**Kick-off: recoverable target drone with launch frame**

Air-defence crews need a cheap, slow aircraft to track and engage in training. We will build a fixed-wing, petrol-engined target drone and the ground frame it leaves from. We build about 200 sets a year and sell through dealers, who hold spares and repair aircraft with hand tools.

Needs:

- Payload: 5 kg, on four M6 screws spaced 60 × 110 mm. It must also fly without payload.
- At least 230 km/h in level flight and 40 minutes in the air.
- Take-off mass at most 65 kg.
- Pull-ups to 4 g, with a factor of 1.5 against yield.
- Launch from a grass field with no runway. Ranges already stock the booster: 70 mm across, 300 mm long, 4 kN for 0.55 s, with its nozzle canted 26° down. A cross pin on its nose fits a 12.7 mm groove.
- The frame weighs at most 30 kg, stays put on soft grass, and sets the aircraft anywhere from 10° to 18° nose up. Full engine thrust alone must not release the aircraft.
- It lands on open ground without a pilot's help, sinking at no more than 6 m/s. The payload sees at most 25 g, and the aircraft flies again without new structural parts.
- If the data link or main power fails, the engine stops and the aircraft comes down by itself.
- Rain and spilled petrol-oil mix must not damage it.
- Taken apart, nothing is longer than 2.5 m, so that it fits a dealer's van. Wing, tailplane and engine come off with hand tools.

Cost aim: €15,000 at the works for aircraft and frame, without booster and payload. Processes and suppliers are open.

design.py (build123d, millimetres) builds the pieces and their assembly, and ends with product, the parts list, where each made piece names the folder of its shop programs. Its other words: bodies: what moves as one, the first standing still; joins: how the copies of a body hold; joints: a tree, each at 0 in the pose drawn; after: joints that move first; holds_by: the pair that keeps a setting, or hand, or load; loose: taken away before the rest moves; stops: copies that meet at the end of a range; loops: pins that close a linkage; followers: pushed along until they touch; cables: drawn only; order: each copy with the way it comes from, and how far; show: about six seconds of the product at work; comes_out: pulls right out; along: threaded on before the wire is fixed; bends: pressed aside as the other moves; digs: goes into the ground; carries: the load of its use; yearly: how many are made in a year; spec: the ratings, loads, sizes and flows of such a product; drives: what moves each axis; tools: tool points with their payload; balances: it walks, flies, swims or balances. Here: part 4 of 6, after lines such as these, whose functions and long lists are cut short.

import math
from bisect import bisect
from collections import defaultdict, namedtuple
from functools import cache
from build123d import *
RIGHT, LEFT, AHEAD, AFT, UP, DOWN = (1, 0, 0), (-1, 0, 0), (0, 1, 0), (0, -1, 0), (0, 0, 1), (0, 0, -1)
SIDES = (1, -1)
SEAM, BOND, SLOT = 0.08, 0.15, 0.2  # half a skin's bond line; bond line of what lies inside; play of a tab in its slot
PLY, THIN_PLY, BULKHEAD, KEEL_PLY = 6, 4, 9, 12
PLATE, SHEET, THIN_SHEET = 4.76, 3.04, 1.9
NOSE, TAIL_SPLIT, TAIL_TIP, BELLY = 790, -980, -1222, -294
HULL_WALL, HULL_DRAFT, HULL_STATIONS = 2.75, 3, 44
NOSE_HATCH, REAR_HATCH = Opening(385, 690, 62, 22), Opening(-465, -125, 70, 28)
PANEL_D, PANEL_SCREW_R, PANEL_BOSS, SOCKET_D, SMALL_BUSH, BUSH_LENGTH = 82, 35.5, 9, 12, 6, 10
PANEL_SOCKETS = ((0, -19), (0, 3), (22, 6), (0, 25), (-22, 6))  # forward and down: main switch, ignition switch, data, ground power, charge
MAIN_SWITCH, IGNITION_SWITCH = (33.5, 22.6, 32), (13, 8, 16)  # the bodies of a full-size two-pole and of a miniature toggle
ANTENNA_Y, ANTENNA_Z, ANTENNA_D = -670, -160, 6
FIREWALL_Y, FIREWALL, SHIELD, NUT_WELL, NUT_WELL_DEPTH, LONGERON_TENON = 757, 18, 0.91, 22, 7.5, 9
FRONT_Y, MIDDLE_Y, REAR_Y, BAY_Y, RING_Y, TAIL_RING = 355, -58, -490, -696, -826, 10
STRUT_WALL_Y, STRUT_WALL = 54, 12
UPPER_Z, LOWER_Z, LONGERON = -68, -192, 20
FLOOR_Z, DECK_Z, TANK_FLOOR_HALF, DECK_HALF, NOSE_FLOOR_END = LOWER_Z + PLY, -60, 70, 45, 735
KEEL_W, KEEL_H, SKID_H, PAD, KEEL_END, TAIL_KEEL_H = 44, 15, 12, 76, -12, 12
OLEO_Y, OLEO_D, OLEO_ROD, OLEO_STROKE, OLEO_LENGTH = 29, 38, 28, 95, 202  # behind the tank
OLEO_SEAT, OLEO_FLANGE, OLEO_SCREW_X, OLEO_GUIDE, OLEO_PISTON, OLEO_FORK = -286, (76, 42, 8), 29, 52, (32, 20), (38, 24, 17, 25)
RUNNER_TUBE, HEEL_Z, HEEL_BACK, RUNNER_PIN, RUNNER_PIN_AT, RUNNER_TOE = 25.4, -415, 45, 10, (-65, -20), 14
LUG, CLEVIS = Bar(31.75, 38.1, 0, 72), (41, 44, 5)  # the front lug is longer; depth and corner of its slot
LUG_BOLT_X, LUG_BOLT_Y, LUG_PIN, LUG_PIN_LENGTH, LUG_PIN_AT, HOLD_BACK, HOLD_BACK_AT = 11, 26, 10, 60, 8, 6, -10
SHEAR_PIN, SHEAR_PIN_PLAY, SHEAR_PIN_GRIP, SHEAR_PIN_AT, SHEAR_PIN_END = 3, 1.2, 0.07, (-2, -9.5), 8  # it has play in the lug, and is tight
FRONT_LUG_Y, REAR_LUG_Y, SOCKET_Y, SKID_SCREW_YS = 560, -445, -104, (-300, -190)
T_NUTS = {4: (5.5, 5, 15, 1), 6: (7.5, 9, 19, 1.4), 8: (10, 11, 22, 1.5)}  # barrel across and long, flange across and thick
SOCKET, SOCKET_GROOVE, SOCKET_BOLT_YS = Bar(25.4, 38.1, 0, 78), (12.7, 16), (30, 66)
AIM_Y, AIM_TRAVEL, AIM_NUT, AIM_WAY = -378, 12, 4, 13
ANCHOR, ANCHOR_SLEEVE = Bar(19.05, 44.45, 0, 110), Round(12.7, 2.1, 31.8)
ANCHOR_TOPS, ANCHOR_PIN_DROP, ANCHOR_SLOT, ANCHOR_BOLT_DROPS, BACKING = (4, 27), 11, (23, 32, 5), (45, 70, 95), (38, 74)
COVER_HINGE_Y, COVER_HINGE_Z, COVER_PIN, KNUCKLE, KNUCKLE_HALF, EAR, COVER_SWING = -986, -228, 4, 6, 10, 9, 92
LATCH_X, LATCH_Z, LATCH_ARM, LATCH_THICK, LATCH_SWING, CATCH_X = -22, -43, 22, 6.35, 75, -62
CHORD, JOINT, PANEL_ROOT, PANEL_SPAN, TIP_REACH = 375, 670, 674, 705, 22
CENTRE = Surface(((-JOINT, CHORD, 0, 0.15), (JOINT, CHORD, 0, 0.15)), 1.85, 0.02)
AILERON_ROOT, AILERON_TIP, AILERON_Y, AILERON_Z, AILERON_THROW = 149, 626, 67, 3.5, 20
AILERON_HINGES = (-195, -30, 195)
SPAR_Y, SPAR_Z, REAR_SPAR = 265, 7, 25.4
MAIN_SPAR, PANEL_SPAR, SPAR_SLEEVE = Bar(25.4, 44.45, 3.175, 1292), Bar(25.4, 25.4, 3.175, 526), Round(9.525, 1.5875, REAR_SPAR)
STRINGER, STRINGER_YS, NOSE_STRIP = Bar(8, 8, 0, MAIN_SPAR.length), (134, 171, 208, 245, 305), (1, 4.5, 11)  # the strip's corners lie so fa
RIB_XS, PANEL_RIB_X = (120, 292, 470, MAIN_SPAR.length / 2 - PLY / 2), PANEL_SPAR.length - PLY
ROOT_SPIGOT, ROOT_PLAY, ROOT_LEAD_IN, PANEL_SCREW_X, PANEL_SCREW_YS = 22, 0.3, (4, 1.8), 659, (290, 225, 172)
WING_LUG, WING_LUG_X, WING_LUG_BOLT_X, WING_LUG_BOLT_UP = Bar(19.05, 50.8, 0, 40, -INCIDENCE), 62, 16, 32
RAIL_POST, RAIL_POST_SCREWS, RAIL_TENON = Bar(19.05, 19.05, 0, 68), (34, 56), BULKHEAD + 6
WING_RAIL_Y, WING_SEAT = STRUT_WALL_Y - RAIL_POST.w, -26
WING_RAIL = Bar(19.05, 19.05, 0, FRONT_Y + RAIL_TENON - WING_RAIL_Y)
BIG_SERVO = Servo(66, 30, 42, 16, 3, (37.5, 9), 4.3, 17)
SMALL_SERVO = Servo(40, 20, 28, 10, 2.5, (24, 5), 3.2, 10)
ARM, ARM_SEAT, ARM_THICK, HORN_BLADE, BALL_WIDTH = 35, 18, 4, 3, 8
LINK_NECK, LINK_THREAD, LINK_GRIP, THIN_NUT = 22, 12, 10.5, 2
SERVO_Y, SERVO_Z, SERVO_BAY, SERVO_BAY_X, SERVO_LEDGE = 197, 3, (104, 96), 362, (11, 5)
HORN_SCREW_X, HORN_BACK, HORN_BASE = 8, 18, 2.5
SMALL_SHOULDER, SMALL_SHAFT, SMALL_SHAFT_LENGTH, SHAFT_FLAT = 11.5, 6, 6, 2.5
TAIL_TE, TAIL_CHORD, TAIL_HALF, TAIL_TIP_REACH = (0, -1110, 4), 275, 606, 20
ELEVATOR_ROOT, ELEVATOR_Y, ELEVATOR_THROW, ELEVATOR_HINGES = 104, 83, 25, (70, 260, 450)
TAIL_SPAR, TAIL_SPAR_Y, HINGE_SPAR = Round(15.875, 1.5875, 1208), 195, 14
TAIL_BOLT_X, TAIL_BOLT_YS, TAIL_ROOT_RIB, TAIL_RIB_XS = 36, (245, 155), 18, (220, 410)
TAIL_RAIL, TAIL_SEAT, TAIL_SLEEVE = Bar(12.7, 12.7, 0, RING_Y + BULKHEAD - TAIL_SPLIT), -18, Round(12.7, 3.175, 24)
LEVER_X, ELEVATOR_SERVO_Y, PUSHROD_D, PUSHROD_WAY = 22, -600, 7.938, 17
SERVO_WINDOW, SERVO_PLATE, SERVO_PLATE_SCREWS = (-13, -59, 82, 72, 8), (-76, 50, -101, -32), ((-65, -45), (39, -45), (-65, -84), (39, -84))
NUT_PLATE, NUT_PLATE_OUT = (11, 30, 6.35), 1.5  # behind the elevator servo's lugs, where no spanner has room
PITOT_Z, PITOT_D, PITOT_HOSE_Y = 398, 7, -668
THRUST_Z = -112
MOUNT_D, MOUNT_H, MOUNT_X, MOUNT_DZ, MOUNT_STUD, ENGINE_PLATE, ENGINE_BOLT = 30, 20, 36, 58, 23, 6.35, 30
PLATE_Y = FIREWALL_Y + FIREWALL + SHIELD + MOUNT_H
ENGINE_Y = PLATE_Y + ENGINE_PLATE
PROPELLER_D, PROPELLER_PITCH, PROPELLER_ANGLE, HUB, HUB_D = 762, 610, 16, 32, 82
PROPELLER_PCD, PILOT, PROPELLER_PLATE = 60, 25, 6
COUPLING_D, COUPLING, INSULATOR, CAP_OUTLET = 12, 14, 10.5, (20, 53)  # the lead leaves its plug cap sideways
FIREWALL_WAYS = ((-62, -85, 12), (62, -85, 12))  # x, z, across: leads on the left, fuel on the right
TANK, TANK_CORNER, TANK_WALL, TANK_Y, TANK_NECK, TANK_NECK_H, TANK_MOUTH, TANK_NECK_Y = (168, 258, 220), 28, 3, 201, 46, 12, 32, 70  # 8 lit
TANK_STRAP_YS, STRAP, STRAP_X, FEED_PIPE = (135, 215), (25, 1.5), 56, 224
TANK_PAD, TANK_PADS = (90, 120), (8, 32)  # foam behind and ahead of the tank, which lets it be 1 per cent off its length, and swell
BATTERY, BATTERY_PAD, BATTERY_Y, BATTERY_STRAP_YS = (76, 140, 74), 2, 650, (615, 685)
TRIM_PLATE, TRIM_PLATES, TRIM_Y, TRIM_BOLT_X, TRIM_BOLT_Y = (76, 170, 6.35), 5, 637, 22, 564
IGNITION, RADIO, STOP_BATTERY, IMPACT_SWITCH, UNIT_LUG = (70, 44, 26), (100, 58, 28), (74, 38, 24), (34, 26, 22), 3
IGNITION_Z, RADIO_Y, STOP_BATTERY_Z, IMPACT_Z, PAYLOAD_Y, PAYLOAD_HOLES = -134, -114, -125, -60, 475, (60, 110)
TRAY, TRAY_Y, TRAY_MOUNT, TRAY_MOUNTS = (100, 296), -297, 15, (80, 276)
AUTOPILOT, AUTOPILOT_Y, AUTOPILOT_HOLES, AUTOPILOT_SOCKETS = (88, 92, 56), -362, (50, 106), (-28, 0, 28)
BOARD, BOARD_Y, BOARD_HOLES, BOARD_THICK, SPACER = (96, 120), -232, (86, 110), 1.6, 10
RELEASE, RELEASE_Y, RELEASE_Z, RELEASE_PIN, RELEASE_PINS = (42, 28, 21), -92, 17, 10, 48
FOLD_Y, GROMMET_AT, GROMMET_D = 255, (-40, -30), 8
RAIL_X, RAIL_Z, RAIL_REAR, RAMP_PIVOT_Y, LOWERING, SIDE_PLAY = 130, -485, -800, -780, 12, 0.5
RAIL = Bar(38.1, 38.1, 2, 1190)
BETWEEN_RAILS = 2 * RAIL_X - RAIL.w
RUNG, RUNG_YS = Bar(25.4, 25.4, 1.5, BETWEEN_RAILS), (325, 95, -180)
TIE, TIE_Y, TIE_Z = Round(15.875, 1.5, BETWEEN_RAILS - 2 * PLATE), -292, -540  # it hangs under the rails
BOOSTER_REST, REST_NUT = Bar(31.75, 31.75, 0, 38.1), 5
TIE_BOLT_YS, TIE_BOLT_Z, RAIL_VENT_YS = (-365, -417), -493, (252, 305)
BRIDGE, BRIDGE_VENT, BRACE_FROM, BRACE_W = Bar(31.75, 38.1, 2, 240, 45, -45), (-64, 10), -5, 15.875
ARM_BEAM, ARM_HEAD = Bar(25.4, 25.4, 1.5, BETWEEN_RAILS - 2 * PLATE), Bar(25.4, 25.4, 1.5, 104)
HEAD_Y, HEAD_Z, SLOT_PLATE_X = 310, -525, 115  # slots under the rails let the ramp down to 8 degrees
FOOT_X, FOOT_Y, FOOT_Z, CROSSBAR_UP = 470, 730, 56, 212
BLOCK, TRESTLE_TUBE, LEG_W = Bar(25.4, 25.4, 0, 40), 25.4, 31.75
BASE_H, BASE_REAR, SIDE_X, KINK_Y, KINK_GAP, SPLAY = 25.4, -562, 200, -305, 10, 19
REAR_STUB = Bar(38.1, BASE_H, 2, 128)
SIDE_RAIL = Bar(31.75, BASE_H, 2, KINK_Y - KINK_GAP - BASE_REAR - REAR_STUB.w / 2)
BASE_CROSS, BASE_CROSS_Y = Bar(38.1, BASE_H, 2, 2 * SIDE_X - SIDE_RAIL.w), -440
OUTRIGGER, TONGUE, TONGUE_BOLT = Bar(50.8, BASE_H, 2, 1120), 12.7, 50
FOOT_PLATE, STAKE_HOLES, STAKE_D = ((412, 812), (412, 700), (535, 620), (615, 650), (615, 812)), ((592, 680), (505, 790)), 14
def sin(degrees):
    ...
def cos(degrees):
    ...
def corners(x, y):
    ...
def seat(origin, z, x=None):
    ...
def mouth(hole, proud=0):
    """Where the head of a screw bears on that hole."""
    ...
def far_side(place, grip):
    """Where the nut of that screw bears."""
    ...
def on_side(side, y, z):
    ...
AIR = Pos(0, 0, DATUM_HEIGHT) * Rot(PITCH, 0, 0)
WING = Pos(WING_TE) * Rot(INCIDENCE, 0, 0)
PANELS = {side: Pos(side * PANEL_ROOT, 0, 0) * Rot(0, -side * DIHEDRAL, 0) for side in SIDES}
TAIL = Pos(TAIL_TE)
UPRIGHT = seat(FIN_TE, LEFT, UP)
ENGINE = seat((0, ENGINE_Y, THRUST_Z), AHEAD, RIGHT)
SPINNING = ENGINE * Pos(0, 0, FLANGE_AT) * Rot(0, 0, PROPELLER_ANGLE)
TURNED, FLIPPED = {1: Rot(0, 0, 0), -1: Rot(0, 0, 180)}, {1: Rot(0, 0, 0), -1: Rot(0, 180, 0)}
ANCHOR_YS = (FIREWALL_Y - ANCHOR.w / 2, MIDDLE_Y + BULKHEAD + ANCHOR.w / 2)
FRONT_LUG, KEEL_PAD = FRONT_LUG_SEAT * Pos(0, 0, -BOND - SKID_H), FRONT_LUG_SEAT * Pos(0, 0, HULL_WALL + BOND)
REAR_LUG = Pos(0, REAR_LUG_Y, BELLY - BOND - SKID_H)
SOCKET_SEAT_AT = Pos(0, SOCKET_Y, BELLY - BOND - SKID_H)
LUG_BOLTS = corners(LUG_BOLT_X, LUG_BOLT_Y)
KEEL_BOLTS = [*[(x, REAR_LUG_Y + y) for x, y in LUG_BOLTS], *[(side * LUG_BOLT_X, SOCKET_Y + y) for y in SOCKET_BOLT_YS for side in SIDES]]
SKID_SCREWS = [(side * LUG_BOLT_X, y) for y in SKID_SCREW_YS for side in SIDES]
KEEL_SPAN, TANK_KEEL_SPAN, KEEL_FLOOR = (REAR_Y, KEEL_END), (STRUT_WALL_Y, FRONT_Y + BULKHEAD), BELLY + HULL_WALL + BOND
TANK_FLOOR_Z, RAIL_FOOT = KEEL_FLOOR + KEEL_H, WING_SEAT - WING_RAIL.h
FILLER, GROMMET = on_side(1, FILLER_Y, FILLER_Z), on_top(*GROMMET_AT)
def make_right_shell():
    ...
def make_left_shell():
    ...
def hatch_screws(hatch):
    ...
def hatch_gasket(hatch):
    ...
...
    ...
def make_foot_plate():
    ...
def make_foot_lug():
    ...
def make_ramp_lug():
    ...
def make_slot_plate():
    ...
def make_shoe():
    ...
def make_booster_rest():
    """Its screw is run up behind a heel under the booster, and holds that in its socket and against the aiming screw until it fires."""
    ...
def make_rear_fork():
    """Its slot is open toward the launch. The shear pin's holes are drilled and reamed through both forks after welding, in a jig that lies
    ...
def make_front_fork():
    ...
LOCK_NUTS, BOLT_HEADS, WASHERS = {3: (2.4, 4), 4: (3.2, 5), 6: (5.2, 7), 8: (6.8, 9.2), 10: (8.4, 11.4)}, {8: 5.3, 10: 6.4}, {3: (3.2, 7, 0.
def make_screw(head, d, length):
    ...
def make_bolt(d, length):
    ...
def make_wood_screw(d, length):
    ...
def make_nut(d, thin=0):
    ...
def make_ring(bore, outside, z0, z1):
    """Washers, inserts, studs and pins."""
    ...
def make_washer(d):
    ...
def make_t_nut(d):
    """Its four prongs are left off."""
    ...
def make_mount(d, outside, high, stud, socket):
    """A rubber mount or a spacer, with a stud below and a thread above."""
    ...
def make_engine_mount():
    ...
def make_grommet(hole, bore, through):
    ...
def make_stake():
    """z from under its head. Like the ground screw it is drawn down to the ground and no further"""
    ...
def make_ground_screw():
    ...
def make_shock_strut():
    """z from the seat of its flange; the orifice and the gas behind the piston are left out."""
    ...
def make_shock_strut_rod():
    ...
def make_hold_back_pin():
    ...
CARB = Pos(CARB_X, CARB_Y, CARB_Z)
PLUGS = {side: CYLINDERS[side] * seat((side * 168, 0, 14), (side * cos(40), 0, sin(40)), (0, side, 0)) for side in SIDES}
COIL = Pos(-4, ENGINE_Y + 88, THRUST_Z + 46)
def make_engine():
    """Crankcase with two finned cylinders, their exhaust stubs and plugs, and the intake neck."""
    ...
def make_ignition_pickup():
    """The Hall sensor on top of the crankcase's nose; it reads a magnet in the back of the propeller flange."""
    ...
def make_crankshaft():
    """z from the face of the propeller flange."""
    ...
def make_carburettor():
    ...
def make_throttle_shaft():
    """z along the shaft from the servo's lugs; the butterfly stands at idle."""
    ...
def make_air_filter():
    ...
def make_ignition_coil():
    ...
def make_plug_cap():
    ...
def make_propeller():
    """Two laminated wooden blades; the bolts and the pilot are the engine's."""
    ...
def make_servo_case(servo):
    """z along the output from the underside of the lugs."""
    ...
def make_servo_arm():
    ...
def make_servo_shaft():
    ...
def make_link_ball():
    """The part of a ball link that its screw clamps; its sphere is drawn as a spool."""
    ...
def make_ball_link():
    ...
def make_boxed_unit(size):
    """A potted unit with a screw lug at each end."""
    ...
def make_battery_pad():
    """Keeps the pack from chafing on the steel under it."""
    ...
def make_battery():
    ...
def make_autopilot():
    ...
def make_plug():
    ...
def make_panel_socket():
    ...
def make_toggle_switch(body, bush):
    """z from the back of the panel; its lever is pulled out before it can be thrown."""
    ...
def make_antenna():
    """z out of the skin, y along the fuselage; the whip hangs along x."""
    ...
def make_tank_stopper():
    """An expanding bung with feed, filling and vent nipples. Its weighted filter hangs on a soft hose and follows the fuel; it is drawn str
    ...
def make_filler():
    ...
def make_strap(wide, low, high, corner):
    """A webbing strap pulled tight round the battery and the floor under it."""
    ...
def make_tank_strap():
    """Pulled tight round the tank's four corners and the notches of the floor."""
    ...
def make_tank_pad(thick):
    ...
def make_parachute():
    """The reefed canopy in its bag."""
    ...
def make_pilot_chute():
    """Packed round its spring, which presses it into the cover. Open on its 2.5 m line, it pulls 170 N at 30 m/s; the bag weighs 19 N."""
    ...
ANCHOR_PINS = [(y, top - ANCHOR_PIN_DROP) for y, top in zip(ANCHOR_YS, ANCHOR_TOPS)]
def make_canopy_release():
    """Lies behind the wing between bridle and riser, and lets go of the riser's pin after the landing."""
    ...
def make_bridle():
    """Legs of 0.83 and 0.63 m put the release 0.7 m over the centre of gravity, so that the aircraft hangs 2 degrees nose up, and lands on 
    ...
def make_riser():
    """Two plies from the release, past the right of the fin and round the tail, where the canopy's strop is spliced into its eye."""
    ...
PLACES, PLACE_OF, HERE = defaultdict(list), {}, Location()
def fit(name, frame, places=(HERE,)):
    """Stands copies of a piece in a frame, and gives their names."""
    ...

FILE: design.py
def fasten(screw, nut, frame, places, grip):
    return fit(screw, frame, places), fit(nut, frame, [far_side(place, grip) for place in places])


def washer_and_nut(d, frame, places):
    return fit(f"Washer M{d}", frame, places), fit(f"Lock nut M{d}", frame, [place * Pos(0, 0, WASHERS[d][2]) for place in places])


def centred(bar, x=0, y=0, z=0):
    return Pos(x - bar.length / 2, y, z)


def lengthwise(x, y, z):
    return seat((x, y, z), UP, AHEAD)


def on_edge(x, y=0, z=0):
    """A plate that is drawn in side view."""
    return seat((x, y, z), RIGHT, AHEAD)


def from_outside(side, x, y, z):
    return seat((side * x, y, z), (side, 0, 0))


def cheeks(width):
    return [side * (width / 2 + SIDE_PLAY + PLATE / 2) for side in SIDES]


def over_cheeks(width):
    return width + 2 * (SIDE_PLAY + PLATE)


# ---------------------------------------------------------------- base
base_cross = fit("Base cross", HERE, [centred(BASE_CROSS, 0, BASE_CROSS_Y, BASE_H / 2)])
rear_stubs = fit("Rear stub", HERE, [TURNED[side] * Pos(SIDE_X + SIDE_RAIL.w / 2 - REAR_STUB.length, side * BASE_REAR, BASE_H / 2) for side in SIDES])
ground_screws = fit("Ground screw", HERE, [Pos(side * SIDE_X, BASE_REAR, BASE_H) for side in SIDES])
stakes = fit("Stake", HERE, [Pos(side * x, y, BASE_H + PLATE) for x, y in STAKE_HOLES for side in SIDES])
side_rails = fit("Side rail", HERE, [lengthwise(side * SIDE_X, BASE_REAR + REAR_STUB.w / 2, BASE_H / 2) for side in SIDES])
tongues = fit("Tongue", HERE, [Pos(side * SIDE_X, KINK_Y, BASE_H - SIDE_RAIL.wall - TONGUE / 2) * FLIPPED[side] for side in SIDES])
outriggers = fit("Outrigger", HERE, [KINKS[side] * lengthwise(0, KINK_GAP, BASE_H / 2) for side in SIDES])
outrigger_screws = fit("Screw M10x16", HERE, [KINKS[side] * Pos(0, TONGUE_BOLT, BASE_H) for side in SIDES])
foot_plates = fit("Foot plate", Pos(0, 0, BASE_H + PLATE / 2), FLIPPED.values())
foot_lugs = fit("Foot lug", HERE, [on_edge(side * FOOT_X + x, FOOT_Y, FOOT_Z) for side in SIDES for x in cheeks(BLOCK.length)])
ramp_lugs = fit("Ramp lug", HERE, [on_edge(side * RAIL_X + x, *RAMP_PIVOT[1:]) for side in SIDES for x in cheeks(RAIL.w)])
foot_bolts, foot_nuts = fasten("Bolt M10x65", "Lock nut M10", HERE, [from_outside(side, FOOT_X + over_cheeks(BLOCK.length) / 2, FOOT_Y, FOOT_Z) for side in SIDES], over_cheeks(BLOCK.length))
ramp_bolts, ramp_nuts = fasten("Bolt M10x65", "Lock nut M10", HERE, [from_outside(side, RAIL_X + over_cheeks(RAIL.w) / 2, *RAMP_PIVOT[1:]) for side in SIDES], over_cheeks(RAIL.w))

# ---------------------------------------------------------------- trestle
foot_blocks, outer_blocks, inner_blocks = (fit("Trestle block", TRESTLE, [centred(BLOCK, side * x, 0, z) for side in SIDES])
                                           for x, z in ((FOOT_X, 0), (OUTER_BLOCK_X, TRESTLE_LENGTH), (INNER_BLOCK_X, TRESTLE_LENGTH)))
struts = fit("Strut", TRESTLE, [TURNED[side] * STRUT_AT for side in SIDES])
crossbar = fit("Crossbar", TRESTLE, [seat((-CROSSBAR.length / 2, 0, CROSSBAR_UP), AFT, RIGHT)])
legs = fit("Trestle leg", TRESTLE, [seat((side * INNER_BLOCK_X, 0, CROSSBAR_UP + TRESTLE_TUBE / 2), RIGHT, UP) for side in SIDES])
# The head blocks are welded 0.6 further apart than the slot plate is thick; they are drawn as their bolts have sprung them shut
clamp_bolts, clamp_nuts = fasten("Bolt M10x100", "Lock nut M10", TRESTLE, [from_outside(side, OUTER_BLOCK_X + BLOCK.length / 2, 0, TRESTLE_LENGTH) for side in SIDES], 2 * BLOCK.length + PLATE)

# ---------------------------------------------------------------- ramp
rails = fit("Rail", AIR, [lengthwise(side * RAIL_X, RAIL_REAR, RAIL_Z) for side in SIDES])
rungs = fit("Rung", AIR, [centred(RUNG, 0, y, RAIL_Z) for y in RUNG_YS])
tie, tie_hangers = fit("Tie tube", AIR, [centred(TIE, 0, TIE_Y, TIE_Z)]), fit("Tie hanger", AIR, map(on_edge, (TIE.length / 2, -TIE.length / 2 - PLATE)))
tie_screws, tie_nuts = fasten("Screw M6x55", "Lock nut M6", AIR, [from_outside(side, RAIL_X + RAIL.w / 2, y, TIE_BOLT_Z) for y in TIE_BOLT_YS for side in SIDES], RAIL.w + PLATE)
REST_TOP = Pos(0, RUNG_YS[2] - (RUNG.w + BOOSTER_REST.w) / 2, RAIL_Z + RUNG.h / 2)
booster_rest = fit("Booster rest", AIR * REST_TOP, [centred(BOOSTER_REST, z=-BOOSTER_REST.h / 2)])
rest_nut, rest_screw = fit("Thin nut M10", AIR, [REST_TOP]), fit("Rest screw", AIR, [REST_TOP * Pos(0, 0, REST_NUT + 1)])
braces = fit("Brace", AIR, [seat((side * BETWEEN_RAILS / 2, BRACE_FROM, RAIL_Z), (0, 0, side), (-side * sin(BRACE_ANGLE), -cos(BRACE_ANGLE), 0)) for side in SIDES])
bridge = fit("Bridge", AIR, [seat((-BRIDGE.length / 2, REAR_LUG_Y, BRIDGE_TOP - BRIDGE.w / 2), AFT, RIGHT)])
rear_forks, front_forks = (fit(name, AIR, map(on_edge, cheeks(LUG.h))) for name in ("Rear fork", "Front fork"))
slot_plates = fit("Slot plate", AIR, map(on_edge, (SLOT_PLATE_X, -SLOT_PLATE_X - PLATE)))
shoes = fit("Shoe", AIR, map(on_edge, (BETWEEN_RAILS / 2 - PLATE, -BETWEEN_RAILS / 2)))
arm_beam = fit("Arm beam", AIR * ARM_PLANE, [centred(ARM_BEAM)])
support_arms = fit("Support arm", AIR * ARM_PLANE, [TURNED[side] * SUPPORT_ARM_AT for side in SIDES])
arm_head = fit("Arm head", AIR * ARM_PLANE, [centred(ARM_HEAD, z=ARM_REACH)])
hold_back = fit("Hold-back pin", AIR * REAR_LUG, [from_outside(1, over_cheeks(LUG.h) / 2, HOLD_BACK_AT, -LUG.w / 2)])
# The shear pin is drawn in the three lengths into which the launch parts it
SHEAR_PIN_SEAT = AIR * REAR_LUG * Pos(0, SHEAR_PIN_AT[0], SHEAR_PIN_AT[1] - LUG.w / 2)
shear_pin = fit("Shear pin", SHEAR_PIN_SEAT, [on_edge(-(LUG.h + SIDE_PLAY) / 2)])
shear_pin_ends = fit("Shear pin end", SHEAR_PIN_SEAT, [from_outside(side, (LUG.h + SIDE_PLAY) / 2, 0, 0) for side in SIDES])

# ---------------------------------------------------------------- fuselage
(right_shell, left_shell, firewall, fire_shield, front_bulkhead, strut_bulkhead, middle_bulkhead, rear_bulkhead, bay_bulkhead, ring_bulkhead, tail_ring, tail_cover, port_well) = (
    fit(name, AIR) for name in ("Right shell", "Left shell", "Firewall", "Fire shield", "Front bulkhead", "Strut bulkhead", "Middle bulkhead", "Rear bulkhead", "Bay bulkhead",
                                "Ring bulkhead", "Tail ring", "Tail cover", "Port well"))
hatches, hatch_frames, gaskets = ([*fit(f"Nose {name}", AIR), *fit(f"Rear {name}", AIR)] for name in ("hatch", "hatch frame", "hatch gasket"))
HATCH_SCREWS = hatch_screws(NOSE_HATCH) + hatch_screws(REAR_HATCH)
hatch_fixings = fit("Button screw M4x10", AIR, HATCH_SCREWS)
hatch_inserts = fit("Insert M4", AIR, [place * Pos(0, 0, -HULL_WALL - 2 * SEAM) for place in HATCH_SCREWS])
upper_longerons, lower_longerons = (fit(name, AIR, [Pos(0, 0, z), Pos(0, 0, z + PLY) * FLIPPED[-1]]) for name, z in (("Upper longeron", UPPER_Z), ("Lower longeron", LOWER_Z)))
nose_floor, rear_floor, tank_floor, deck, keel, tank_keel, skid = (fit(name, AIR, [Pos(0, 0, z)]) for name, z in (
    ("Nose floor", FLOOR_Z), ("Rear floor", FLOOR_Z), ("Tank floor", TANK_FLOOR_Z), ("Parachute deck", DECK_Z), ("Keel", KEEL_FLOOR), ("Tank keel", KEEL_FLOOR),
    ("Skid", BELLY - BOND - SKID_H)))
servo_web, servo_plate = fit("Servo web", AIR, [ELEVATOR_SERVO]), fit("Servo plate", AIR)
plate_screws, plate_nuts = fasten("Screw M4x20", "T-nut M4", AIR, [seat((x, REAR_Y + 2 * BULKHEAD, z), AHEAD) for x, z in SERVO_PLATE_SCREWS], 2 * BULKHEAD)
wing_rails = fit("Wing rail", AIR, [lengthwise(side * WING_LUG_X, WING_RAIL_Y, WING_SEAT - WING_RAIL.h / 2) for side in SIDES])
rail_posts = fit("Rail post", AIR, [seat((side * WING_LUG_X, WING_RAIL_Y + RAIL_POST.w / 2, RAIL_FOOT), RIGHT, DOWN) for side in SIDES])
post_screws, post_nuts = fasten("Screw M6x30", "T-nut M6", AIR, [seat((x, WING_RAIL_Y, z), AFT) for x, z in POST_SCREWS], RAIL_POST.w + STRUT_WALL)
rail_screws = fit("Screw M8x35", AIR, [Pos(side * WING_LUG_X, WING_RAIL_Y + RAIL_POST.w / 2, WING_SEAT) for side in SIDES])
tail_rails = fit("Tail rail", AIR, [lengthwise(side * TAIL_BOLT_X, TAIL_SPLIT, TAIL_SEAT - TAIL_RAIL.h / 2) for side in SIDES])
keel_pad, skid_pad = fit("Keel pad", AIR, [KEEL_PAD]), fit("Skid pad", AIR, [FRONT_LUG])
nose_keel, tail_keel = (fit(name, AIR, [on_edge(0)]) for name in ("Nose keel", "Tail keel"))
keel_nuts = fit("T-nut M6", AIR, [Pos(x, y, KEEL_FLOOR + KEEL_H) for x, y in KEEL_BOLTS])
pad_nuts = fit("T-nut M6", AIR * KEEL_PAD, [Pos(x, y, KEEL_H) for x, y in LUG_BOLTS])
skid_screws = fit("Wood screw 4x25", AIR, [seat((x, y, BELLY - BOND - SKID_H), DOWN) for x, y in SKID_SCREWS])
launch_lugs = fit("Front lug", AIR, [FRONT_LUG * slung(LUG, -LONG_LUG_MIDDLE)]) + fit("Launch lug", AIR, [REAR_LUG * slung(LUG, -LUG.length / 2)])
lug_pins = fit("Lug pin", AIR, [lug * on_edge(-LUG_PIN_LENGTH / 2, LUG_PIN_AT, -LUG.w / 2) for lug in (FRONT_LUG, REAR_LUG)])
lug_locks = fit("Set screw M5x10", AIR, [lug * seat((0, LUG_PIN_AT, -(LUG.w + LUG_PIN) / 2 - 10), DOWN) for lug in (FRONT_LUG, REAR_LUG)])
booster_socket = fit("Booster socket", AIR, [SOCKET_SEAT_AT * slung(SOCKET, 0)])
belly_screws = fit("Screw M6x60", AIR, [lug * seat((x, y, -LUG.w), DOWN) for lug in (FRONT_LUG, REAR_LUG) for x, y in LUG_BOLTS])
socket_screws = fit("Screw M6x55", AIR, [seat((x, y, BELLY - BOND - SKID_H - SOCKET.w), DOWN) for x, y in KEEL_BOLTS[4:]])
AIM = seat((0, AIM_Y, BELLY - BOND - SKID_H), DOWN)
aim_nut, aim_lock, aim_screw = (fit(name, AIR * AIM, [Pos(0, 0, z)]) for name, z in (
    ("T-nut M8", 0), ("Thin nut M8", T_NUTS[8][3]), ("Bolt M8x40", T_NUTS[8][3] + AIM_NUT + AIM_TRAVEL)))
strut_socket, oleo, oleo_rod = fit("Strut socket", AIR), fit("Shock strut", AIR, [OLEO]), fit("Shock strut rod", AIR, [OLEO])
oleo_inserts, oleo_screws = fit("Insert M6", AIR, OLEO_SCREWS), fit("Button screw M6x16", AIR, [place * Pos(0, 0, OLEO_FLANGE[2]) for place in OLEO_SCREWS])
runner, sole = fit("Runner", AIR * HEEL, [Pos(-HEEL_BACK, 0, 0)]), fit("Sole", AIR * HEEL)
sole_inserts, sole_screws = fit("Insert M6", AIR * HEEL, SOLE_SCREWS), fit("Button screw M6x35", AIR * HEEL, [place * Pos(0, 0, RUNNER.h) for place in SOLE_SCREWS])
heel_screw, heel_nut = fasten("Screw M10x50", "Lock nut M10", AIR, [from_outside(1, OLEO_FORK[0] / 2, OLEO_Y, HEEL_Z)], OLEO_FORK[0])
runner_pin = fit("Runner pin", AIR, [on_edge(-20, *RUNNER_PIVOT[1:])])
cover_pin = fit("Cover pin", AIR, [on_edge(-20, COVER_HINGE_Y, COVER_HINGE_Z)])
catch_insert, catch = fit("Insert M4", AIR, [CATCH]), fit("Screw M4x16", AIR, [CATCH])

# ---------------------------------------------------------------- recovery
anchors = fit("Riser anchor", AIR, [seat((0, y, top), RIGHT, DOWN) for y, top in zip(ANCHOR_YS, ANCHOR_TOPS)])
BACKING_SEATS = [seat((0, y, top - ANCHOR_BOLT_DROPS[1]), facing, RIGHT) for y, top, facing in zip((FIREWALL_Y + FIREWALL + SHIELD, MIDDLE_Y), ANCHOR_TOPS, (AHEAD, AFT))]
backing_plates = fit("Backing plate", AIR, BACKING_SEATS)
front_anchor_screws, rear_anchor_screws = (fit(name, AIR * place, [Pos(0, drop - ANCHOR_BOLT_DROPS[1], SHEET) for drop in ANCHOR_BOLT_DROPS])
                                           for name, place in zip(("Screw M8x40", "Screw M8x30"), BACKING_SEATS))
anchor_sleeves = fit("Anchor sleeve", AIR, [centred(ANCHOR_SLEEVE, 0, y, z) for y, z in ANCHOR_PINS])
clevis_screws, clevis_nuts = fasten("Screw M8x55", "Lock nut M8", AIR, [from_outside(1, ANCHOR.h / 2, y, z) for y, z in ANCHOR_PINS], ANCHOR.h)
bridle, riser, parachute, pilot_chute, bay_liner = (fit(name, AIR) for name in ("Bridle", "Riser", "Parachute", "Pilot chute", "Bay liner"))
release, grommet = fit("Canopy release", AIR, [Pos(0, RELEASE_Y, RELEASE_Z)]), fit("Grommet", AIR, [GROMMET])
latch_servo, latch_shaft = fit("Latch servo", AIR, [LATCH_SERVO]), fit("Latch servo shaft", AIR, [LATCH])
latch_servo_screws = fit("Tapping screw 2.9x9.5", AIR * LATCH_SERVO, [Pos(x, y, SMALL_SERVO.lug) for x, y in servo_holes(SMALL_SERVO)])
latch_arm = fit("Latch arm", AIR * LATCH, [Pos(0, 0, SMALL_SHOULDER)])
latch_washer = fit("Washer M3", AIR * LATCH, [Pos(0, 0, SMALL_SHOULDER + LATCH_THICK)])
latch_screw = fit("Screw M3x6", AIR * LATCH, [Pos(0, 0, SMALL_SHOULDER + LATCH_THICK + WASHERS[3][2])])

# ---------------------------------------------------------------- engine and fuel
SHIELD_Y, TANK_AT = FIREWALL_Y + FIREWALL + SHIELD, Pos(0, TANK_Y, TANK_FLOOR_Z + PLY + TANK[2] / 2)
STOPPER = TANK_AT * Pos(TANK_HOLES[0].at)
mounts = fit("Engine mount", AIR, [seat((x, SHIELD_Y, z), AHEAD) for x, z in MOUNTS])
mount_washers, mount_nuts = washer_and_nut(8, AIR, [seat((x, FIREWALL_Y + NUT_WELL_DEPTH, z), AFT) for x, z in MOUNTS])
engine_washers, engine_nuts = washer_and_nut(8, AIR, [seat((x, ENGINE_Y, z), AHEAD) for x, z in MOUNTS])
engine_screws = fit("Screw M8x20", AIR, [seat((x, PLATE_Y, THRUST_Z + z), AFT) for x, z in corners(ENGINE_BOLT, ENGINE_BOLT)])
firewall_bushes = fit("Firewall bush", AIR, [seat((x, FIREWALL_Y + FIREWALL + SHIELD, z), AHEAD) for x, z, _ in FIREWALL_WAYS])
engine_plate, engine, throttle_bracket = (fit(name, AIR) for name in ("Engine plate", "Engine", "Throttle bracket"))
carburettor, air_filter = fit("Carburettor", AIR, [CARB]), fit("Air filter", AIR, [CARB * Pos(0, 0, 24)])
coil, plug_caps = fit("Ignition coil", AIR, [COIL]), fit("Plug cap", AIR, PLUGS.values())
pickup = fit("Ignition pickup", AIR, [ENGINE])
crankshaft, propeller = fit("Crankshaft", AIR, [SPINNING]), fit("Propeller", AIR, [SPINNING])
propeller_plate = fit("Propeller plate", AIR * SPINNING, [Pos(0, 0, HUB)])
propeller_bolts = fit("Bolt M8x50", AIR * SPINNING, [Pos(x, y, HUB + PROPELLER_PLATE) for x, y in PROPELLER_BOLTS])
bracket_screws = fit("Screw M4x8", AIR, [seat((x, ENGINE_Y + THIN_SHEET, z), AHEAD) for x, z in BRACKET_SCREWS])
throttle_servo, throttle_output, butterfly = fit("Throttle servo", AIR, [THROTTLE_SERVO]), fit("Throttle servo shaft", AIR, [THROTTLE]), fit("Throttle shaft", AIR, [THROTTLE])
throttle_screws, throttle_nuts = fasten("Screw M3x10", "Lock nut M3", AIR * THROTTLE_SERVO, [far_side(Pos(x, y, 0), THIN_SHEET) for x, y in servo_holes(SMALL_SERVO)], SMALL_SERVO.lug + THIN_SHEET)
coupling = fit("Throttle coupling", AIR * THROTTLE, [Pos(0, 0, SMALL_SHOULDER)])
set_screws = fit("Set screw M3x3", AIR * THROTTLE * Pos(0, 0, SMALL_SHOULDER), [mouth(hole, SHAFT_FLAT + 3 - COUPLING_D / 2) for hole in COUPLING_SCREWS])
tank, stopper = fit("Fuel tank", AIR, [TANK_AT]), fit("Tank stopper", AIR, [STOPPER])
filler, filler_nut = fasten("Filler", "Thin nut M12", AIR, [FILLER], HULL_WALL)
tank_pads = (fit("Rear tank pad", AIR, [seat((0, STRUT_WALL_Y + STRUT_WALL, TANK_AT.position.Z), AHEAD, RIGHT)])
             + fit("Front tank pad", AIR, [seat((0, FRONT_Y, TANK_AT.position.Z), AFT, RIGHT)]))
tank_straps = fit("Tank strap", AIR, [Pos(0, y, TANK_AT.position.Z) for y in TANK_STRAP_YS])

# ---------------------------------------------------------------- electrics
FLOOR_TOP, NOSE_FLOOR_TOP = FLOOR_Z + PLY, FLOOR_Z + BULKHEAD
TRAY_TOP, TRIM_STACK = FLOOR_TOP + TRAY_MOUNT + PLATE, TRIM_PLATES * TRIM_PLATE[2]
AUTOPILOT_AT, BOARD_AT = Pos(0, AUTOPILOT_Y, TRAY_TOP), Pos(0, BOARD_Y, TRAY_TOP + SPACER)
ANTENNAS = {side: on_side(side, ANTENNA_Y, ANTENNA_Z) * TURNED[side] for side in SIDES}


def boxed_unit(name, size, place, wall, screw, nut="T-nut M4"):
    """A unit with the two screws and nuts that hold it on a wall."""
    return fit(name, AIR, [place]), *fasten(screw, nut, AIR * place, [Pos(x, 0, UNIT_LUG) for x in unit_lugs(size)], UNIT_LUG + wall)


ignition = boxed_unit("Ignition unit", IGNITION, seat((0, FIREWALL_Y, IGNITION_Z), AFT, RIGHT), FIREWALL + SHIELD, "Screw M4x30", "Lock nut M4")
impact_switch = boxed_unit("Impact switch", IMPACT_SWITCH, seat((0, FRONT_Y + BULKHEAD, IMPACT_Z), AHEAD, RIGHT), BULKHEAD, "Screw M4x12")
stop_battery = boxed_unit("Stop battery", STOP_BATTERY, seat((0, MIDDLE_Y, STOP_BATTERY_Z), AFT, RIGHT), BULKHEAD, "Screw M4x12")
radio = boxed_unit("Radio", RADIO, Pos(0, RADIO_Y, FLOOR_TOP), PLY, "Screw M4x10")
trim_plates = fit("Trim plate", AIR, [Pos(0, 0, NOSE_FLOOR_TOP + k * TRIM_PLATE[2]) for k in range(TRIM_PLATES)])
trim_screws = fit("Screw M6x40", AIR, [Pos(x, y, NOSE_FLOOR_TOP + TRIM_STACK) for x, y in TRIM_BOLTS])
floor_nuts = fit("T-nut M6", AIR, [seat((x, y, FLOOR_Z), DOWN) for x, y in TRIM_BOLTS + PAYLOAD_BOLTS])
battery_pad = fit("Battery pad", AIR, [Pos(0, BATTERY_Y, NOSE_FLOOR_TOP + TRIM_STACK)])
battery = fit("Flight battery", AIR, [Pos(0, BATTERY_Y, NOSE_FLOOR_TOP + TRIM_STACK + BATTERY_PAD)])
battery_straps = fit("Battery strap", AIR, [Pos(0, y, FLOOR_Z) for y in BATTERY_STRAP_YS])
TRAY_FEET = [Pos(x, TRAY_Y + y, FLOOR_TOP) for x, y in corners(TRAY_MOUNTS[0] / 2, TRAY_MOUNTS[1] / 2)]
tray_mounts, tray_nuts = fasten("Tray mount", "Lock nut M4", AIR, TRAY_FEET, PLY)
tray = fit("Avionics tray", AIR, [Pos(0, TRAY_Y, TRAY_TOP - PLATE)])
tray_screws = fit("Screw M4x10", AIR, [foot * Pos(0, 0, TRAY_MOUNT + PLATE) for foot in TRAY_FEET])
autopilot = fit("Autopilot", AIR, [AUTOPILOT_AT])
autopilot_screws = fit("Screw M4x8", AIR * AUTOPILOT_AT, [Pos(x, y, UNIT_LUG) for x, y in corners(AUTOPILOT_HOLES[0] / 2, AUTOPILOT_HOLES[1] / 2)])
autopilot_plugs = fit("Autopilot plug", AIR * AUTOPILOT_AT, [Pos(x, 28, AUTOPILOT[2] + 8) for x in AUTOPILOT_SOCKETS])
board = fit("Junction board", AIR, [BOARD_AT])
spacers, board_screws = (fit(name, AIR * BOARD_AT, [Pos(x, y, z) for x, y in corners(BOARD_HOLES[0] / 2, BOARD_HOLES[1] / 2)]) for name, z in (("Spacer", -SPACER), ("Screw M3x6", BOARD_THICK)))
service_panel = fit("Service panel", AIR, [PORT])
panel_screws = fit("Tapping screw 2.9x9.5", AIR * PORT, [Pos(x, y, THIN_SHEET) for x, y in PANEL_SCREWS])
PANEL_SEATS = [Pos(x, y, THIN_SHEET) for x, y in PANEL_SOCKETS]
main_switch, ignition_switch = (fit(name, AIR * PORT, [Pos(*at, 0)]) for name, at in zip(("Main switch", "Ignition switch"), PANEL_SOCKETS))
switch_nuts = fit("Thin nut M12", AIR * PORT, PANEL_SEATS[:1]) + fit("Thin nut M6", AIR * PORT, PANEL_SEATS[1:2])
panel_sockets, panel_nuts = fasten("Panel socket", "Thin nut M12", AIR * PORT, PANEL_SEATS[2:], THIN_SHEET)
antennas, antenna_nuts = fasten("Antenna", "Thin nut M6", AIR, ANTENNAS.values(), HULL_WALL)

# ---------------------------------------------------------------- control linkages
Linkage = namedtuple("Linkage", "links balls screws nuts locks")

def linkage(frame, eyes, grips):
    """Two ball links that face each other; eyes: the middles of the balls; grips: from there to under the screw's head, and to the nut."""
    links, balls, screws, nuts, locks = [], [], [], [], []
    for (eye, other), (head, tail) in zip((eyes, eyes[::-1]), grips):
        place = seat(eye, (math.copysign(1, head), 0, 0), Vector(other) - Vector(eye))
        links += fit("Ball link", frame, [place])
        balls += fit("Link ball", frame, [place])
        screws += fit("Screw M4x20", frame, [place * Pos(0, 0, abs(head))])
        nuts += fit("Lock nut M4", frame, [far_side(place, tail)])
        locks += fit("Thin nut M4", frame, [place * seat((LINK_NECK, 0, 0), RIGHT)])
    return Linkage(links, balls, screws, nuts, locks)


def between(eyes, along):
    """A place so far from the first eye, whose z points back at it."""
    heading = (Vector(eyes[1]) - Vector(eyes[0])).normalized()
    return seat(Vector(eyes[0]) + heading * along, -heading)


ELEVATOR_AXIS = (0, TAIL_TE[1] + ELEVATOR_Y, TAIL_TE[2])
ELEVATOR_OUTPUT = ELEVATOR_SERVO * Pos(BIG_SERVO.output, 0, 0) * Rot(0, 0, -90)
ELEVATOR_EYES = ((PUSHROD_X, ELEVATOR_SERVO_Y, PUSHROD_Z), (PUSHROD_X, ELEVATOR_AXIS[1], PUSHROD_Z))
elevator_servo, elevator_arm = fit("Elevator servo", AIR, [ELEVATOR_SERVO]), fit("Elevator servo arm", AIR, [ELEVATOR_OUTPUT])
web_screws = fit("Screw M4x16", AIR * ELEVATOR_SERVO, [Pos(x, y, BIG_SERVO.lug) for x, y in servo_holes(BIG_SERVO)])
nut_plates = fit("Nut plate", AIR * ELEVATOR_SERVO, [Rot(0, 0, turn) * Pos(BIG_SERVO.holes[0] + NUT_PLATE_OUT, 0, -PLY - NUT_PLATE[2]) for turn in (0, 180)])
elevator_linkage = linkage(AIR, ELEVATOR_EYES, ((BALL_WIDTH / 2, BALL_WIDTH / 2 + ARM_THICK), (BALL_WIDTH / 2 + SHEET, BALL_WIDTH / 2)))
pushrod = fit("Elevator pushrod", AIR, [lengthwise(PUSHROD_X, ELEVATOR_AXIS[1] + LINK_NECK + THIN_NUT, PUSHROD_Z)])
pushrod_studs = fit("Stud M4x25", AIR, [between(eyes, LINK_NECK - LINK_GRIP) for eyes in (ELEVATOR_EYES, ELEVATOR_EYES[::-1])])

# ---------------------------------------------------------------- wing
ON_WING, ON_TAIL = AIR * WING, AIR * TAIL
HANDS = {1: "Right", -1: "Left"}
centre_upper, centre_lower, rear_spar = (fit(name, ON_WING) for name in ("Centre upper skin", "Centre lower skin", "Rear spar"))
main_spar = fit("Main spar", ON_WING, [centred(MAIN_SPAR, 0, SPAR_Y, SPAR_Z)])
centre_ribs, trailing_ribs = (fit(name, ON_WING, [Pos(side * x - PLY / 2, 0, 0) for x in xs for side in SIDES]) for name, xs in (
    ("Centre rib", RIB_XS), ("Trailing rib", (AILERON_ROOT - PLY, AILERON_TIP + PLY))))
wing_lugs = fit("Wing lug", ON_WING, WING_LUGS)
lug_screws = fit("Screw M6x55", ON_WING, lug_bolts(WING_LUGS))
spar_sleeves = fit("Spar sleeve", ON_WING, [bolt * seat((0, 0, -WING_LUG.w), RIGHT, DOWN) for bolt in lug_bolts(WING_LUGS)])
lug_washers, lug_nuts = washer_and_nut(6, ON_WING, [far_side(bolt, WING_LUG.w + SPAR_SLEEVE.length) for bolt in lug_bolts(WING_LUGS)])
stringers, wing_nose_strip = fit("Stringer", ON_WING, [place * centred(STRINGER) for place in STRINGERS]), fit("Wing nose strip", ON_WING)
wing_screws = fit("Screw M8x55", ON_WING, [lug * seat((WING_LUG.length, 0, 0), RIGHT) for lug in WING_LUGS])
wing_caps = fit("Wing cap", ON_WING, WING_CAPS)
wing_socket, wing_socket_nut = fasten("Wing socket", "Thin nut M12", ON_WING, [WING_SOCKET], CENTRE.skin)
root_screws = fit("Button screw M5x10", ON_WING, PANEL_SCREWS_AT)
root_inserts = fit("Insert M5", ON_WING, [place * Pos(0, 0, -CENTRE.skin - ROOT_PLAY) for place in PANEL_SCREWS_AT])
servo_frames = fit("Servo frame", ON_WING, [Pos(side * SERVO_BAY_X, 0, 0) for side in SIDES])

Panel = namedtuple("Panel", "upper lower root core tip spar rib joiner")
Aileron = namedtuple("Aileron", "flap horn horn_screws forks eyes tray tray_screws servo arm servo_screws linkage rod")
AILERON_OUTPUTS = {side: AILERON_SERVOS[side] * Pos(BIG_SERVO.output, 0, 0) * Rot(0, 0, side * 90) for side in SIDES}
AILERON_EYES = {side: [(side * (AILERON_X + (HORN_BLADE + BALL_WIDTH) / 2), y, z - ARM) for y, z in ((SERVO_Y - BIG_SERVO.output, SERVO_Z), (AILERON_Y, AILERON_Z))] for side in SIDES}
panels, ailerons = {}, {}
for side, hand in HANDS.items():
    frame, axis, bay = ON_WING * PANELS[side], ON_WING * Pos(side * AILERON_X, AILERON_Y, AILERON_Z), ON_WING * Pos(side * SERVO_BAY_X, 0, 0)
    panels[side] = Panel(*(fit(f"{hand} {name}", frame) for name in ("upper skin", "lower skin", "panel root", "core", "wing tip")),
                         fit("Panel spar", frame, [centred(PANEL_SPAR, side * PANEL_SPAR.length / 2, SPAR_Y, SPAR_Z)]),
                         fit("Panel rib", frame, [Pos(side * (PANEL_RIB_X + PLY / 2) - PLY / 2, 0, 0)]),
                         fit("Joiner", ON_WING, [seat((side * PANEL_ROOT, SPAR_Y + side * JOINER_THICK / 2, 0), (0, -side, 0), (side, 0, 0))]))
    ailerons[side] = Aileron(
        fit("Aileron", axis), fit("Horn", axis), fit("Wood screw 3x12", axis * HORN_SEAT, [Pos(x, 0, HORN_BASE) for x in (HORN_SCREW_X, -HORN_SCREW_X)]),
        *(fit(name, axis, [Pos(x, 0, 0) for x in AILERON_HINGES]) for name in ("Hinge fork", "Hinge eye")),
        fit(f"{hand} servo tray", bay), fit("Tapping screw 2.9x9.5", bay, servo_bay_screws()),
        fit("Aileron servo", ON_WING, [AILERON_SERVOS[side]]), fit("Aileron servo arm", ON_WING, [AILERON_OUTPUTS[side]]),
        fit("Tapping screw 3.5x13", ON_WING * AILERON_SERVOS[side], [Pos(x, y, BIG_SERVO.lug) for x, y in servo_holes(BIG_SERVO)]),
        linkage(ON_WING, AILERON_EYES[side], [(side * BALL_WIDTH / 2, BALL_WIDTH / 2 + thick) for thick in (ARM_THICK, HORN_BLADE)]),
        fit("Aileron rod", ON_WING, [between(AILERON_EYES[side], LINK_NECK - LINK_GRIP)]))

# ---------------------------------------------------------------- tail
tail_upper, tail_lower, tail_nose_strip = (fit(name, ON_TAIL) for name in ("Tail upper skin", "Tail lower skin", "Tail nose strip"))
tail_spar = fit("Tail spar", ON_TAIL, [centred(TAIL_SPAR, 0, TAIL_SPAR_Y)])
hinge_spars, tail_tips = (fit(name, ON_TAIL, FLIPPED.values()) for name in ("Hinge spar", "Tail tip"))
tail_root_ribs, tail_ribs, wire_bearings = (fit(name, ON_TAIL, [Pos(side * x - thick / 2, 0, 0) for x in xs for side in SIDES]) for name, xs, thick in (
    ("Tail root rib", [TAIL_BOLT_X], TAIL_ROOT_RIB), ("Tail rib", TAIL_RIB_XS, THIN_PLY), ("Wire bearing", [ELEVATOR_ROOT - PLY], PLY)))
lever_bearings = fit("Lever bearing", ON_TAIL, FLIPPED.values())
tail_sleeves = fit("Tail sleeve", ON_TAIL, [seat((x, y, TAIL_SEAT - TAIL_TE[2]), RIGHT, UP) for x, y in TAIL_BOLTS])
tail_screws = fit("Button screw M6x35", ON_TAIL, [Pos(x, y, TAIL_SEAT - TAIL_TE[2] + TAIL_SLEEVE.length) for x, y in TAIL_BOLTS])
tail_caps = fit("Tail cap", ON_TAIL, TAIL_CAPS)
elevators, elevator_wire = fit("Elevator", AIR * Pos(ELEVATOR_AXIS), FLIPPED.values()), fit("Elevator wire", AIR, [Pos(ELEVATOR_AXIS)])
elevator_lever = fit("Elevator lever", AIR * Pos(ELEVATOR_AXIS), [seat((LEVER_X, 0, 0), RIGHT, DOWN)])
elevator_forks, elevator_eyes = (fit(name, AIR * Pos(ELEVATOR_AXIS), [Pos(side * (ELEVATOR_ROOT + x), 0, 0) for side in SIDES for x in ELEVATOR_HINGES]) for name in ("Hinge fork", "Hinge eye"))
fin_skins = fit("Right fin skin", AIR, [UPRIGHT]) + fit("Left fin skin", AIR, [UPRIGHT])
fin_fairing, fin_tip, fin_step = fit("Fin fairing", AIR, [FAIRING_AT]), fit("Fin tip", AIR), fit("Fin step", AIR)
fin_spar, pitot = fit("Fin spar", AIR, [FIN_SPAR_AT]), fit("Pitot tube", AIR, [seat((0, PITOT_Y, PITOT_Z), AHEAD)])


def placed(name, piece):
    return [place * piece for place in PLACES[name]]


if __name__ == "__main__":
    assembly = Compound(children=[
        *placed("Base cross", make_base_cross()),  # Base cross
        *placed("Rear stub", make_rear_stub()),  # Rear stub
        *placed("Ground screw", make_ground_screw()),  # Ground screw
        *placed("Stake", make_stake()),  # Stake
        *placed("Side rail", make_side_rail()),  # Side rail
        *placed("Tongue", make_tongue()),  # Tongue
        *placed("Outrigger", make_outrigger()),  # Outrigger
        *placed("Screw M10x16", make_screw("cap", 10, 16)),  # Screw M10x16
        *placed("Foot plate", make_foot_plate()),  # Foot plate
        *placed("Foot lug", make_foot_lug()),  # Foot lug
        *placed("Ramp lug", make_ramp_lug()),  # Ramp lug
        *placed("Bolt M10x65", make_bolt(10, 65)),  # Bolt M10x65
        *placed("Lock nut M10", make_nut(10)),  # Lock nut M10
        *placed("Trestle block", make_trestle_block()),  # Trestle block
        *placed("Strut", make_strut()),  # Strut
        *placed("Crossbar", make_crossbar()),  # Crossbar
        *placed("Trestle leg", make_trestle_leg()),  # Trestle leg
        *placed("Bolt M10x100", make_bolt(10, 100)),  # Bolt M10x100
        *placed("Rail", make_rail()),  # Rail
        *placed("Rung", make_rung()),  # Rung
        *placed("Tie tube", make_tie_tube()),  # Tie tube
        *placed("Tie hanger", make_tie_hanger()),  # Tie hanger
        *placed("Booster rest", make_booster_rest()),  # Booster rest
        *placed("Thin nut M10", make_nut(10, REST_NUT)),  # Thin nut M10
        *placed("Rest screw", make_bolt(10, 100)),  # Rest screw
        *placed("Brace", make_brace()),  # Brace
        *placed("Bridge", make_bridge()),  # Bridge
        *placed("Rear fork", make_rear_fork()),  # Rear fork
        *placed("Front fork", make_front_fork()),  # Front fork
        *placed("Slot plate", make_slot_plate()),  # Slot plate
        *placed("Shoe", make_shoe()),  # Shoe
        *placed("Arm beam", make_arm_beam()),  # Arm beam
        *placed("Support arm", make_support_arm()),  # Support arm
        *placed("Arm head", make_arm_head()),  # Arm head
        *placed("Hold-back pin", make_hold_back_pin()),  # Hold-back pin
        *placed("Shear pin", make_ring(0, SHEAR_PIN, 0, LUG.h + SIDE_PLAY)),  # Shear pin
        *placed("Shear pin end", make_ring(0, SHEAR_PIN, 0, SHEAR_PIN_END)),  # Shear pin end
        *placed("Right shell", make_right_shell()),  # Right shell
        *placed("Left shell", make_left_shell()),  # Left shell
        *placed("Firewall", make_firewall()),  # Firewall
        *placed("Fire shield", make_fire_shield()),  # Fire shield
        *placed("Front bulkhead", make_front_bulkhead()),  # Front bulkhead
        *placed("Strut bulkhead", make_strut_bulkhead()),  # Strut bulkhead
        *placed("Middle bulkhead", make_middle_bulkhead()),  # Middle bulkhead
        *placed("Rear bulkhead", make_rear_bulkhead()),  # Rear bulkhead
        *placed("Bay bulkhead", make_bay_bulkhead()),  # Bay bulkhead
        *placed("Ring bulkhead", make_ring_bulkhead()),  # Ring bulkhead
        *placed("Tail ring", make_tail_ring()),  # Tail ring
        *placed("Tail cover", make_tail_cover()),  # Tail cover
        *placed("Port well", make_port_well()),  # Port well
        *placed("Nose hatch", make_nose_hatch()),  # Nose hatch
        *placed("Rear hatch", make_rear_hatch()),  # Rear hatch
        *placed("Nose hatch frame", make_nose_hatch_frame()),  # Nose hatch frame
        *placed("Rear hatch frame", make_rear_hatch_frame()),  # Rear hatch frame
        *placed("Nose hatch gasket", hatch_gasket(NOSE_HATCH)),  # Nose hatch gasket
        *placed("Rear hatch gasket", hatch_gasket(REAR_HATCH)),  # Rear hatch gasket
        *placed("Button screw M4x10", make_screw("button", 4, 10)),  # Button screw M4x10
        *placed("Insert M4", make_ring(4, 5, -6, 0)),  # Insert M4
        *placed("Upper longeron", make_upper_longeron()),  # Upper longeron
        *placed("Lower longeron", make_lower_longeron()),  # Lower longeron
        *placed("Nose floor", make_nose_floor()),  # Nose floor
        *placed("Rear floor", make_rear_floor()),  # Rear floor
        *placed("Tank floor", make_tank_floor()),  # Tank floor
        *placed("Parachute deck", make_parachute_deck()),  # Parachute deck
        *placed("Keel", make_keel()),  # Keel
        *placed("Skid", make_skid()),  # Skid
        *placed("Servo web", make_servo_web()),  # Servo web
        *placed("Servo plate", make_servo_plate()),  # Servo plate
        *placed("Screw M4x20", make_screw("cap", 4, 20)),  # Screw M4x20
        *placed("T-nut M4", make_t_nut(4)),  # T-nut M4
        *placed("Wing rail", make_wing_rail()),  # Wing rail
        *placed("Rail post", make_rail_post()),  # Rail post
        *placed("Screw M6x30", make_screw("cap", 6, 30)),  # Screw M6x30
        *placed("Screw M8x35", make_screw("cap", 8, 35)),  # Screw M8x35
        *placed("Tail rail", make_tail_rail()),  # Tail rail
        *placed("Keel pad", make_keel_pad()),  # Keel pad
        *placed("Skid pad", make_skid_pad()),  # Skid pad
        *placed("Nose keel", make_nose_keel()),  # Nose keel
        *placed("Tail keel", make_tail_keel()),  # Tail keel
        *placed("Runner", make_runner()),  # Runner
        *placed("Tank keel", make_tank_keel()),  # Tank keel
        *placed("Strut socket", make_strut_socket()),  # Strut socket
        *placed("Shock strut", make_shock_strut()),  # Shock strut
        *placed("Shock strut rod", make_shock_strut_rod()),  # Shock strut rod
        *placed("Insert M6", make_ring(6, 7, -8, 0)),  # Insert M6
        *placed("Button screw M6x16", make_screw("button", 6, 16)),  # Button screw M6x16
        *placed("Sole", make_sole()),  # Sole
        *placed("Screw M10x50", make_screw("cap", 10, 50)),  # Screw M10x50
        *placed("Runner pin", make_ring(RUNNER_PIN - 4, RUNNER_PIN, 0, 40)),  # Runner pin
        *placed("T-nut M6", make_t_nut(6)),  # T-nut M6
        *placed("Wood screw 4x25", make_wood_screw(4, 25)),  # Wood screw 4x25
        *placed("Front lug", make_front_lug()),  # Front lug
        *placed("Launch lug", make_launch_lug()),  # Launch lug
        *placed("Lug pin", make_ring(0, LUG_PIN, 0, LUG_PIN_LENGTH)),  # Lug pin
        *placed("Set screw M5x10", make_ring(0, 5, -10, 0)),  # Set screw M5x10

        *placed("Booster socket", make_booster_socket()),  # Booster socket
        *placed("T-nut M8", make_t_nut(8)),  # T-nut M8
        *placed("Thin nut M8", make_nut(8, AIM_NUT)),  # Thin nut M8
        *placed("Bolt M8x40", make_bolt(8, 40)),  # Bolt M8x40
        *placed("Screw M6x60", make_screw("cap", 6, 60)),  # Screw M6x60
        *placed("Cover pin", make_ring(0, COVER_PIN, 0, 40)),  # Cover pin
        *placed("Lock nut M4", make_nut(4)),  # Lock nut M4
        *placed("Screw M4x16", make_screw("cap", 4, 16)),  # Screw M4x16
        *placed("Riser anchor", make_riser_anchor()),  # Riser anchor
        *placed("Backing plate", make_backing_plate()),  # Backing plate
        *placed("Screw M8x40", make_screw("cap", 8, 40)),  # Screw M8x40
        *placed("Screw M8x30", make_screw("cap", 8, 30)),  # Screw M8x30
        *placed("Anchor sleeve", make_anchor_sleeve()),  # Anchor sleeve
        *placed("Screw M6x40", make_screw("cap", 6, 40)),  # Screw M6x40
        *placed("Washer M6", make_washer(6)),  # Washer M6
        *placed("Riser", make_riser()),  # Riser
        *placed("Bridle", make_bridle()),  # Bridle
        *placed("Canopy release", make_canopy_release()),  # Canopy release
        *placed("Grommet", make_grommet(GROMMET_D, 3.2, HULL_WALL)),  # Grommet
        *placed("Bay liner", make_bay_liner()),  # Bay liner
        *placed("Parachute", make_parachute()),  # Parachute
        *placed("Pilot chute", make_pilot_chute()),  # Pilot chute
        *placed("Latch servo", make_servo_case(SMALL_SERVO)),  # Latch servo
        *placed("Latch servo shaft", make_servo_shaft()),  # Latch servo shaft
        *placed("Tapping screw 2.9x9.5", make_screw("pan", 2.9, 9.5)),  # Tapping screw 2.9x9.5
        *placed("Latch arm", make_latch_arm()),  # Latch arm
        *placed("Washer M3", make_washer(3)),  # Washer M3
        *placed("Screw M3x6", make_screw("cap", 3, 6)),  # Screw M3x6
        *placed("Engine mount", make_engine_mount()),  # Engine mount
        *placed("Washer M8", make_washer(8)),  # Washer M8
        *placed("Lock nut M8", make_nut(8)),  # Lock nut M8
        *placed("Screw M8x20", make_screw("cap", 8, 20)),  # Screw M8x20
        *placed("Firewall bush", make_grommet(FIREWALL_WAYS[0][2], 9, FIREWALL + SHIELD)),  # Firewall bush
        *placed("Engine plate", make_engine_plate()),  # Engine plate
        *placed("Engine", make_engine()),  # Engine
        *placed("Throttle bracket", make_throttle_bracket()),  # Throttle bracket
        *placed("Carburettor", make_carburettor()),  # Carburettor
        *placed("Air filter", make_air_filter()),  # Air filter
        *placed("Ignition coil", make_ignition_coil()),  # Ignition coil
        *placed("Ignition pickup", make_ignition_pickup()),  # Ignition pickup
        *placed("Plug cap", make_plug_cap()),  # Plug cap
        *placed("Crankshaft", make_crankshaft()),  # Crankshaft
        *placed("Propeller", make_propeller()),  # Propeller
        *placed("Propeller plate", make_propeller_plate()),  # Propeller plate
        *placed("Bolt M8x50", make_bolt(8, 50)),  # Bolt M8x50
        *placed("Screw M4x8", make_screw("cap", 4, 8)),  # Screw M4x8
        *placed("Throttle servo", make_servo_case(SMALL_SERVO)),  # Throttle servo
        *placed("Throttle servo shaft", make_servo_shaft()),  # Throttle servo shaft
        *placed("Throttle shaft", make_throttle_shaft()),  # Throttle shaft
        *placed("Screw M3x10", make_screw("cap", 3, 10)),  # Screw M3x10
        *placed("Lock nut M3", make_nut(3)),  # Lock nut M3
        *placed("Throttle coupling", make_throttle_coupling()),  # Throttle coupling
        *placed("Set screw M3x3", make_ring(0, 3, -3, 0)),  # Set screw M3x3
        *placed("Fuel tank", make_fuel_tank()),  # Fuel tank
        *placed("Tank stopper", make_tank_stopper()),  # Tank stopper
        *placed("Rear tank pad", make_tank_pad(TANK_PADS[0])),  # Rear tank pad
        *placed("Front tank pad", make_tank_pad(TANK_PADS[1])),  # Front tank pad
        *placed("Filler", make_filler()),  # Filler
        *placed("Thin nut M12", make_nut(12, 6)),  # Thin nut M12
        *placed("Tank strap", make_tank_strap()),  # Tank strap
        *placed("Ignition unit", make_boxed_unit(IGNITION)),  # Ignition unit
        *placed("Screw M4x30", make_screw("cap", 4, 30)),  # Screw M4x30
        *placed("Impact switch", make_boxed_unit(IMPACT_SWITCH)),  # Impact switch
        *placed("Screw M4x12", make_screw("cap", 4, 12)),  # Screw M4x12
        *placed("Stop battery", make_boxed_unit(STOP_BATTERY)),  # Stop battery
        *placed("Radio", make_boxed_unit(RADIO)),  # Radio
        *placed("Screw M4x10", make_screw("cap", 4, 10)),  # Screw M4x10
        *placed("Trim plate", make_trim_plate()),  # Trim plate
        *placed("Lock nut M6", make_nut(6)),  # Lock nut M6
        *placed("Battery pad", make_battery_pad()),  # Battery pad
        *placed("Flight battery", make_battery()),  # Flight battery
        *placed("Battery strap", make_strap(BATTERY[0], 0, BULKHEAD + TRIM_STACK + BATTERY_PAD + BATTERY[2], 5)),  # Battery strap
        *placed("Tray mount", make_mount(4, TRAY_MOUNT, TRAY_MOUNT, 13, 7)),  # Tray mount
        *placed("Avionics tray", make_avionics_tray()),  # Avionics tray
        *placed("Autopilot", make_autopilot()),  # Autopilot
        *placed("Autopilot plug", make_plug()),  # Autopilot plug
        *placed("Junction board", make_junction_board()),  # Junction board
        *placed("Spacer", make_mount(3, 5.5, SPACER, 5, 7)),  # Spacer
        *placed("Service panel", make_service_panel()),  # Service panel
        *placed("Main switch", make_toggle_switch(MAIN_SWITCH, SOCKET_D)),  # Main switch
        *placed("Ignition switch", make_toggle_switch(IGNITION_SWITCH, SMALL_BUSH)),  # Ignition switch
        *placed("Panel socket", make_panel_socket()),  # Panel socket
        *placed("Antenna", make_antenna()),  # Antenna
        *placed("Thin nut M6", make_nut(6, 3)),  # Thin nut M6
        *placed("Elevator servo", make_servo_case(BIG_SERVO)),  # Elevator servo
        *placed("Elevator servo arm", make_servo_arm()),  # Elevator servo arm
        *placed("Nut plate", make_nut_plate()),  # Nut plate
        *placed("Ball link", make_ball_link()),  # Ball link
        *placed("Link ball", make_link_ball()),  # Link ball
        *placed("Thin nut M4", make_nut(4, THIN_NUT)),  # Thin nut M4
        *placed("Elevator pushrod", make_elevator_pushrod()),  # Elevator pushrod
        *placed("Stud M4x25", make_ring(0, 4, -25, 0)),  # Stud M4x25
        *placed("Centre upper skin", make_centre_upper_skin()),  # Centre upper skin
        *placed("Centre lower skin", make_centre_lower_skin()),  # Centre lower skin
        *placed("Rear spar", make_rear_spar()),  # Rear spar
        *placed("Main spar", make_main_spar()),  # Main spar
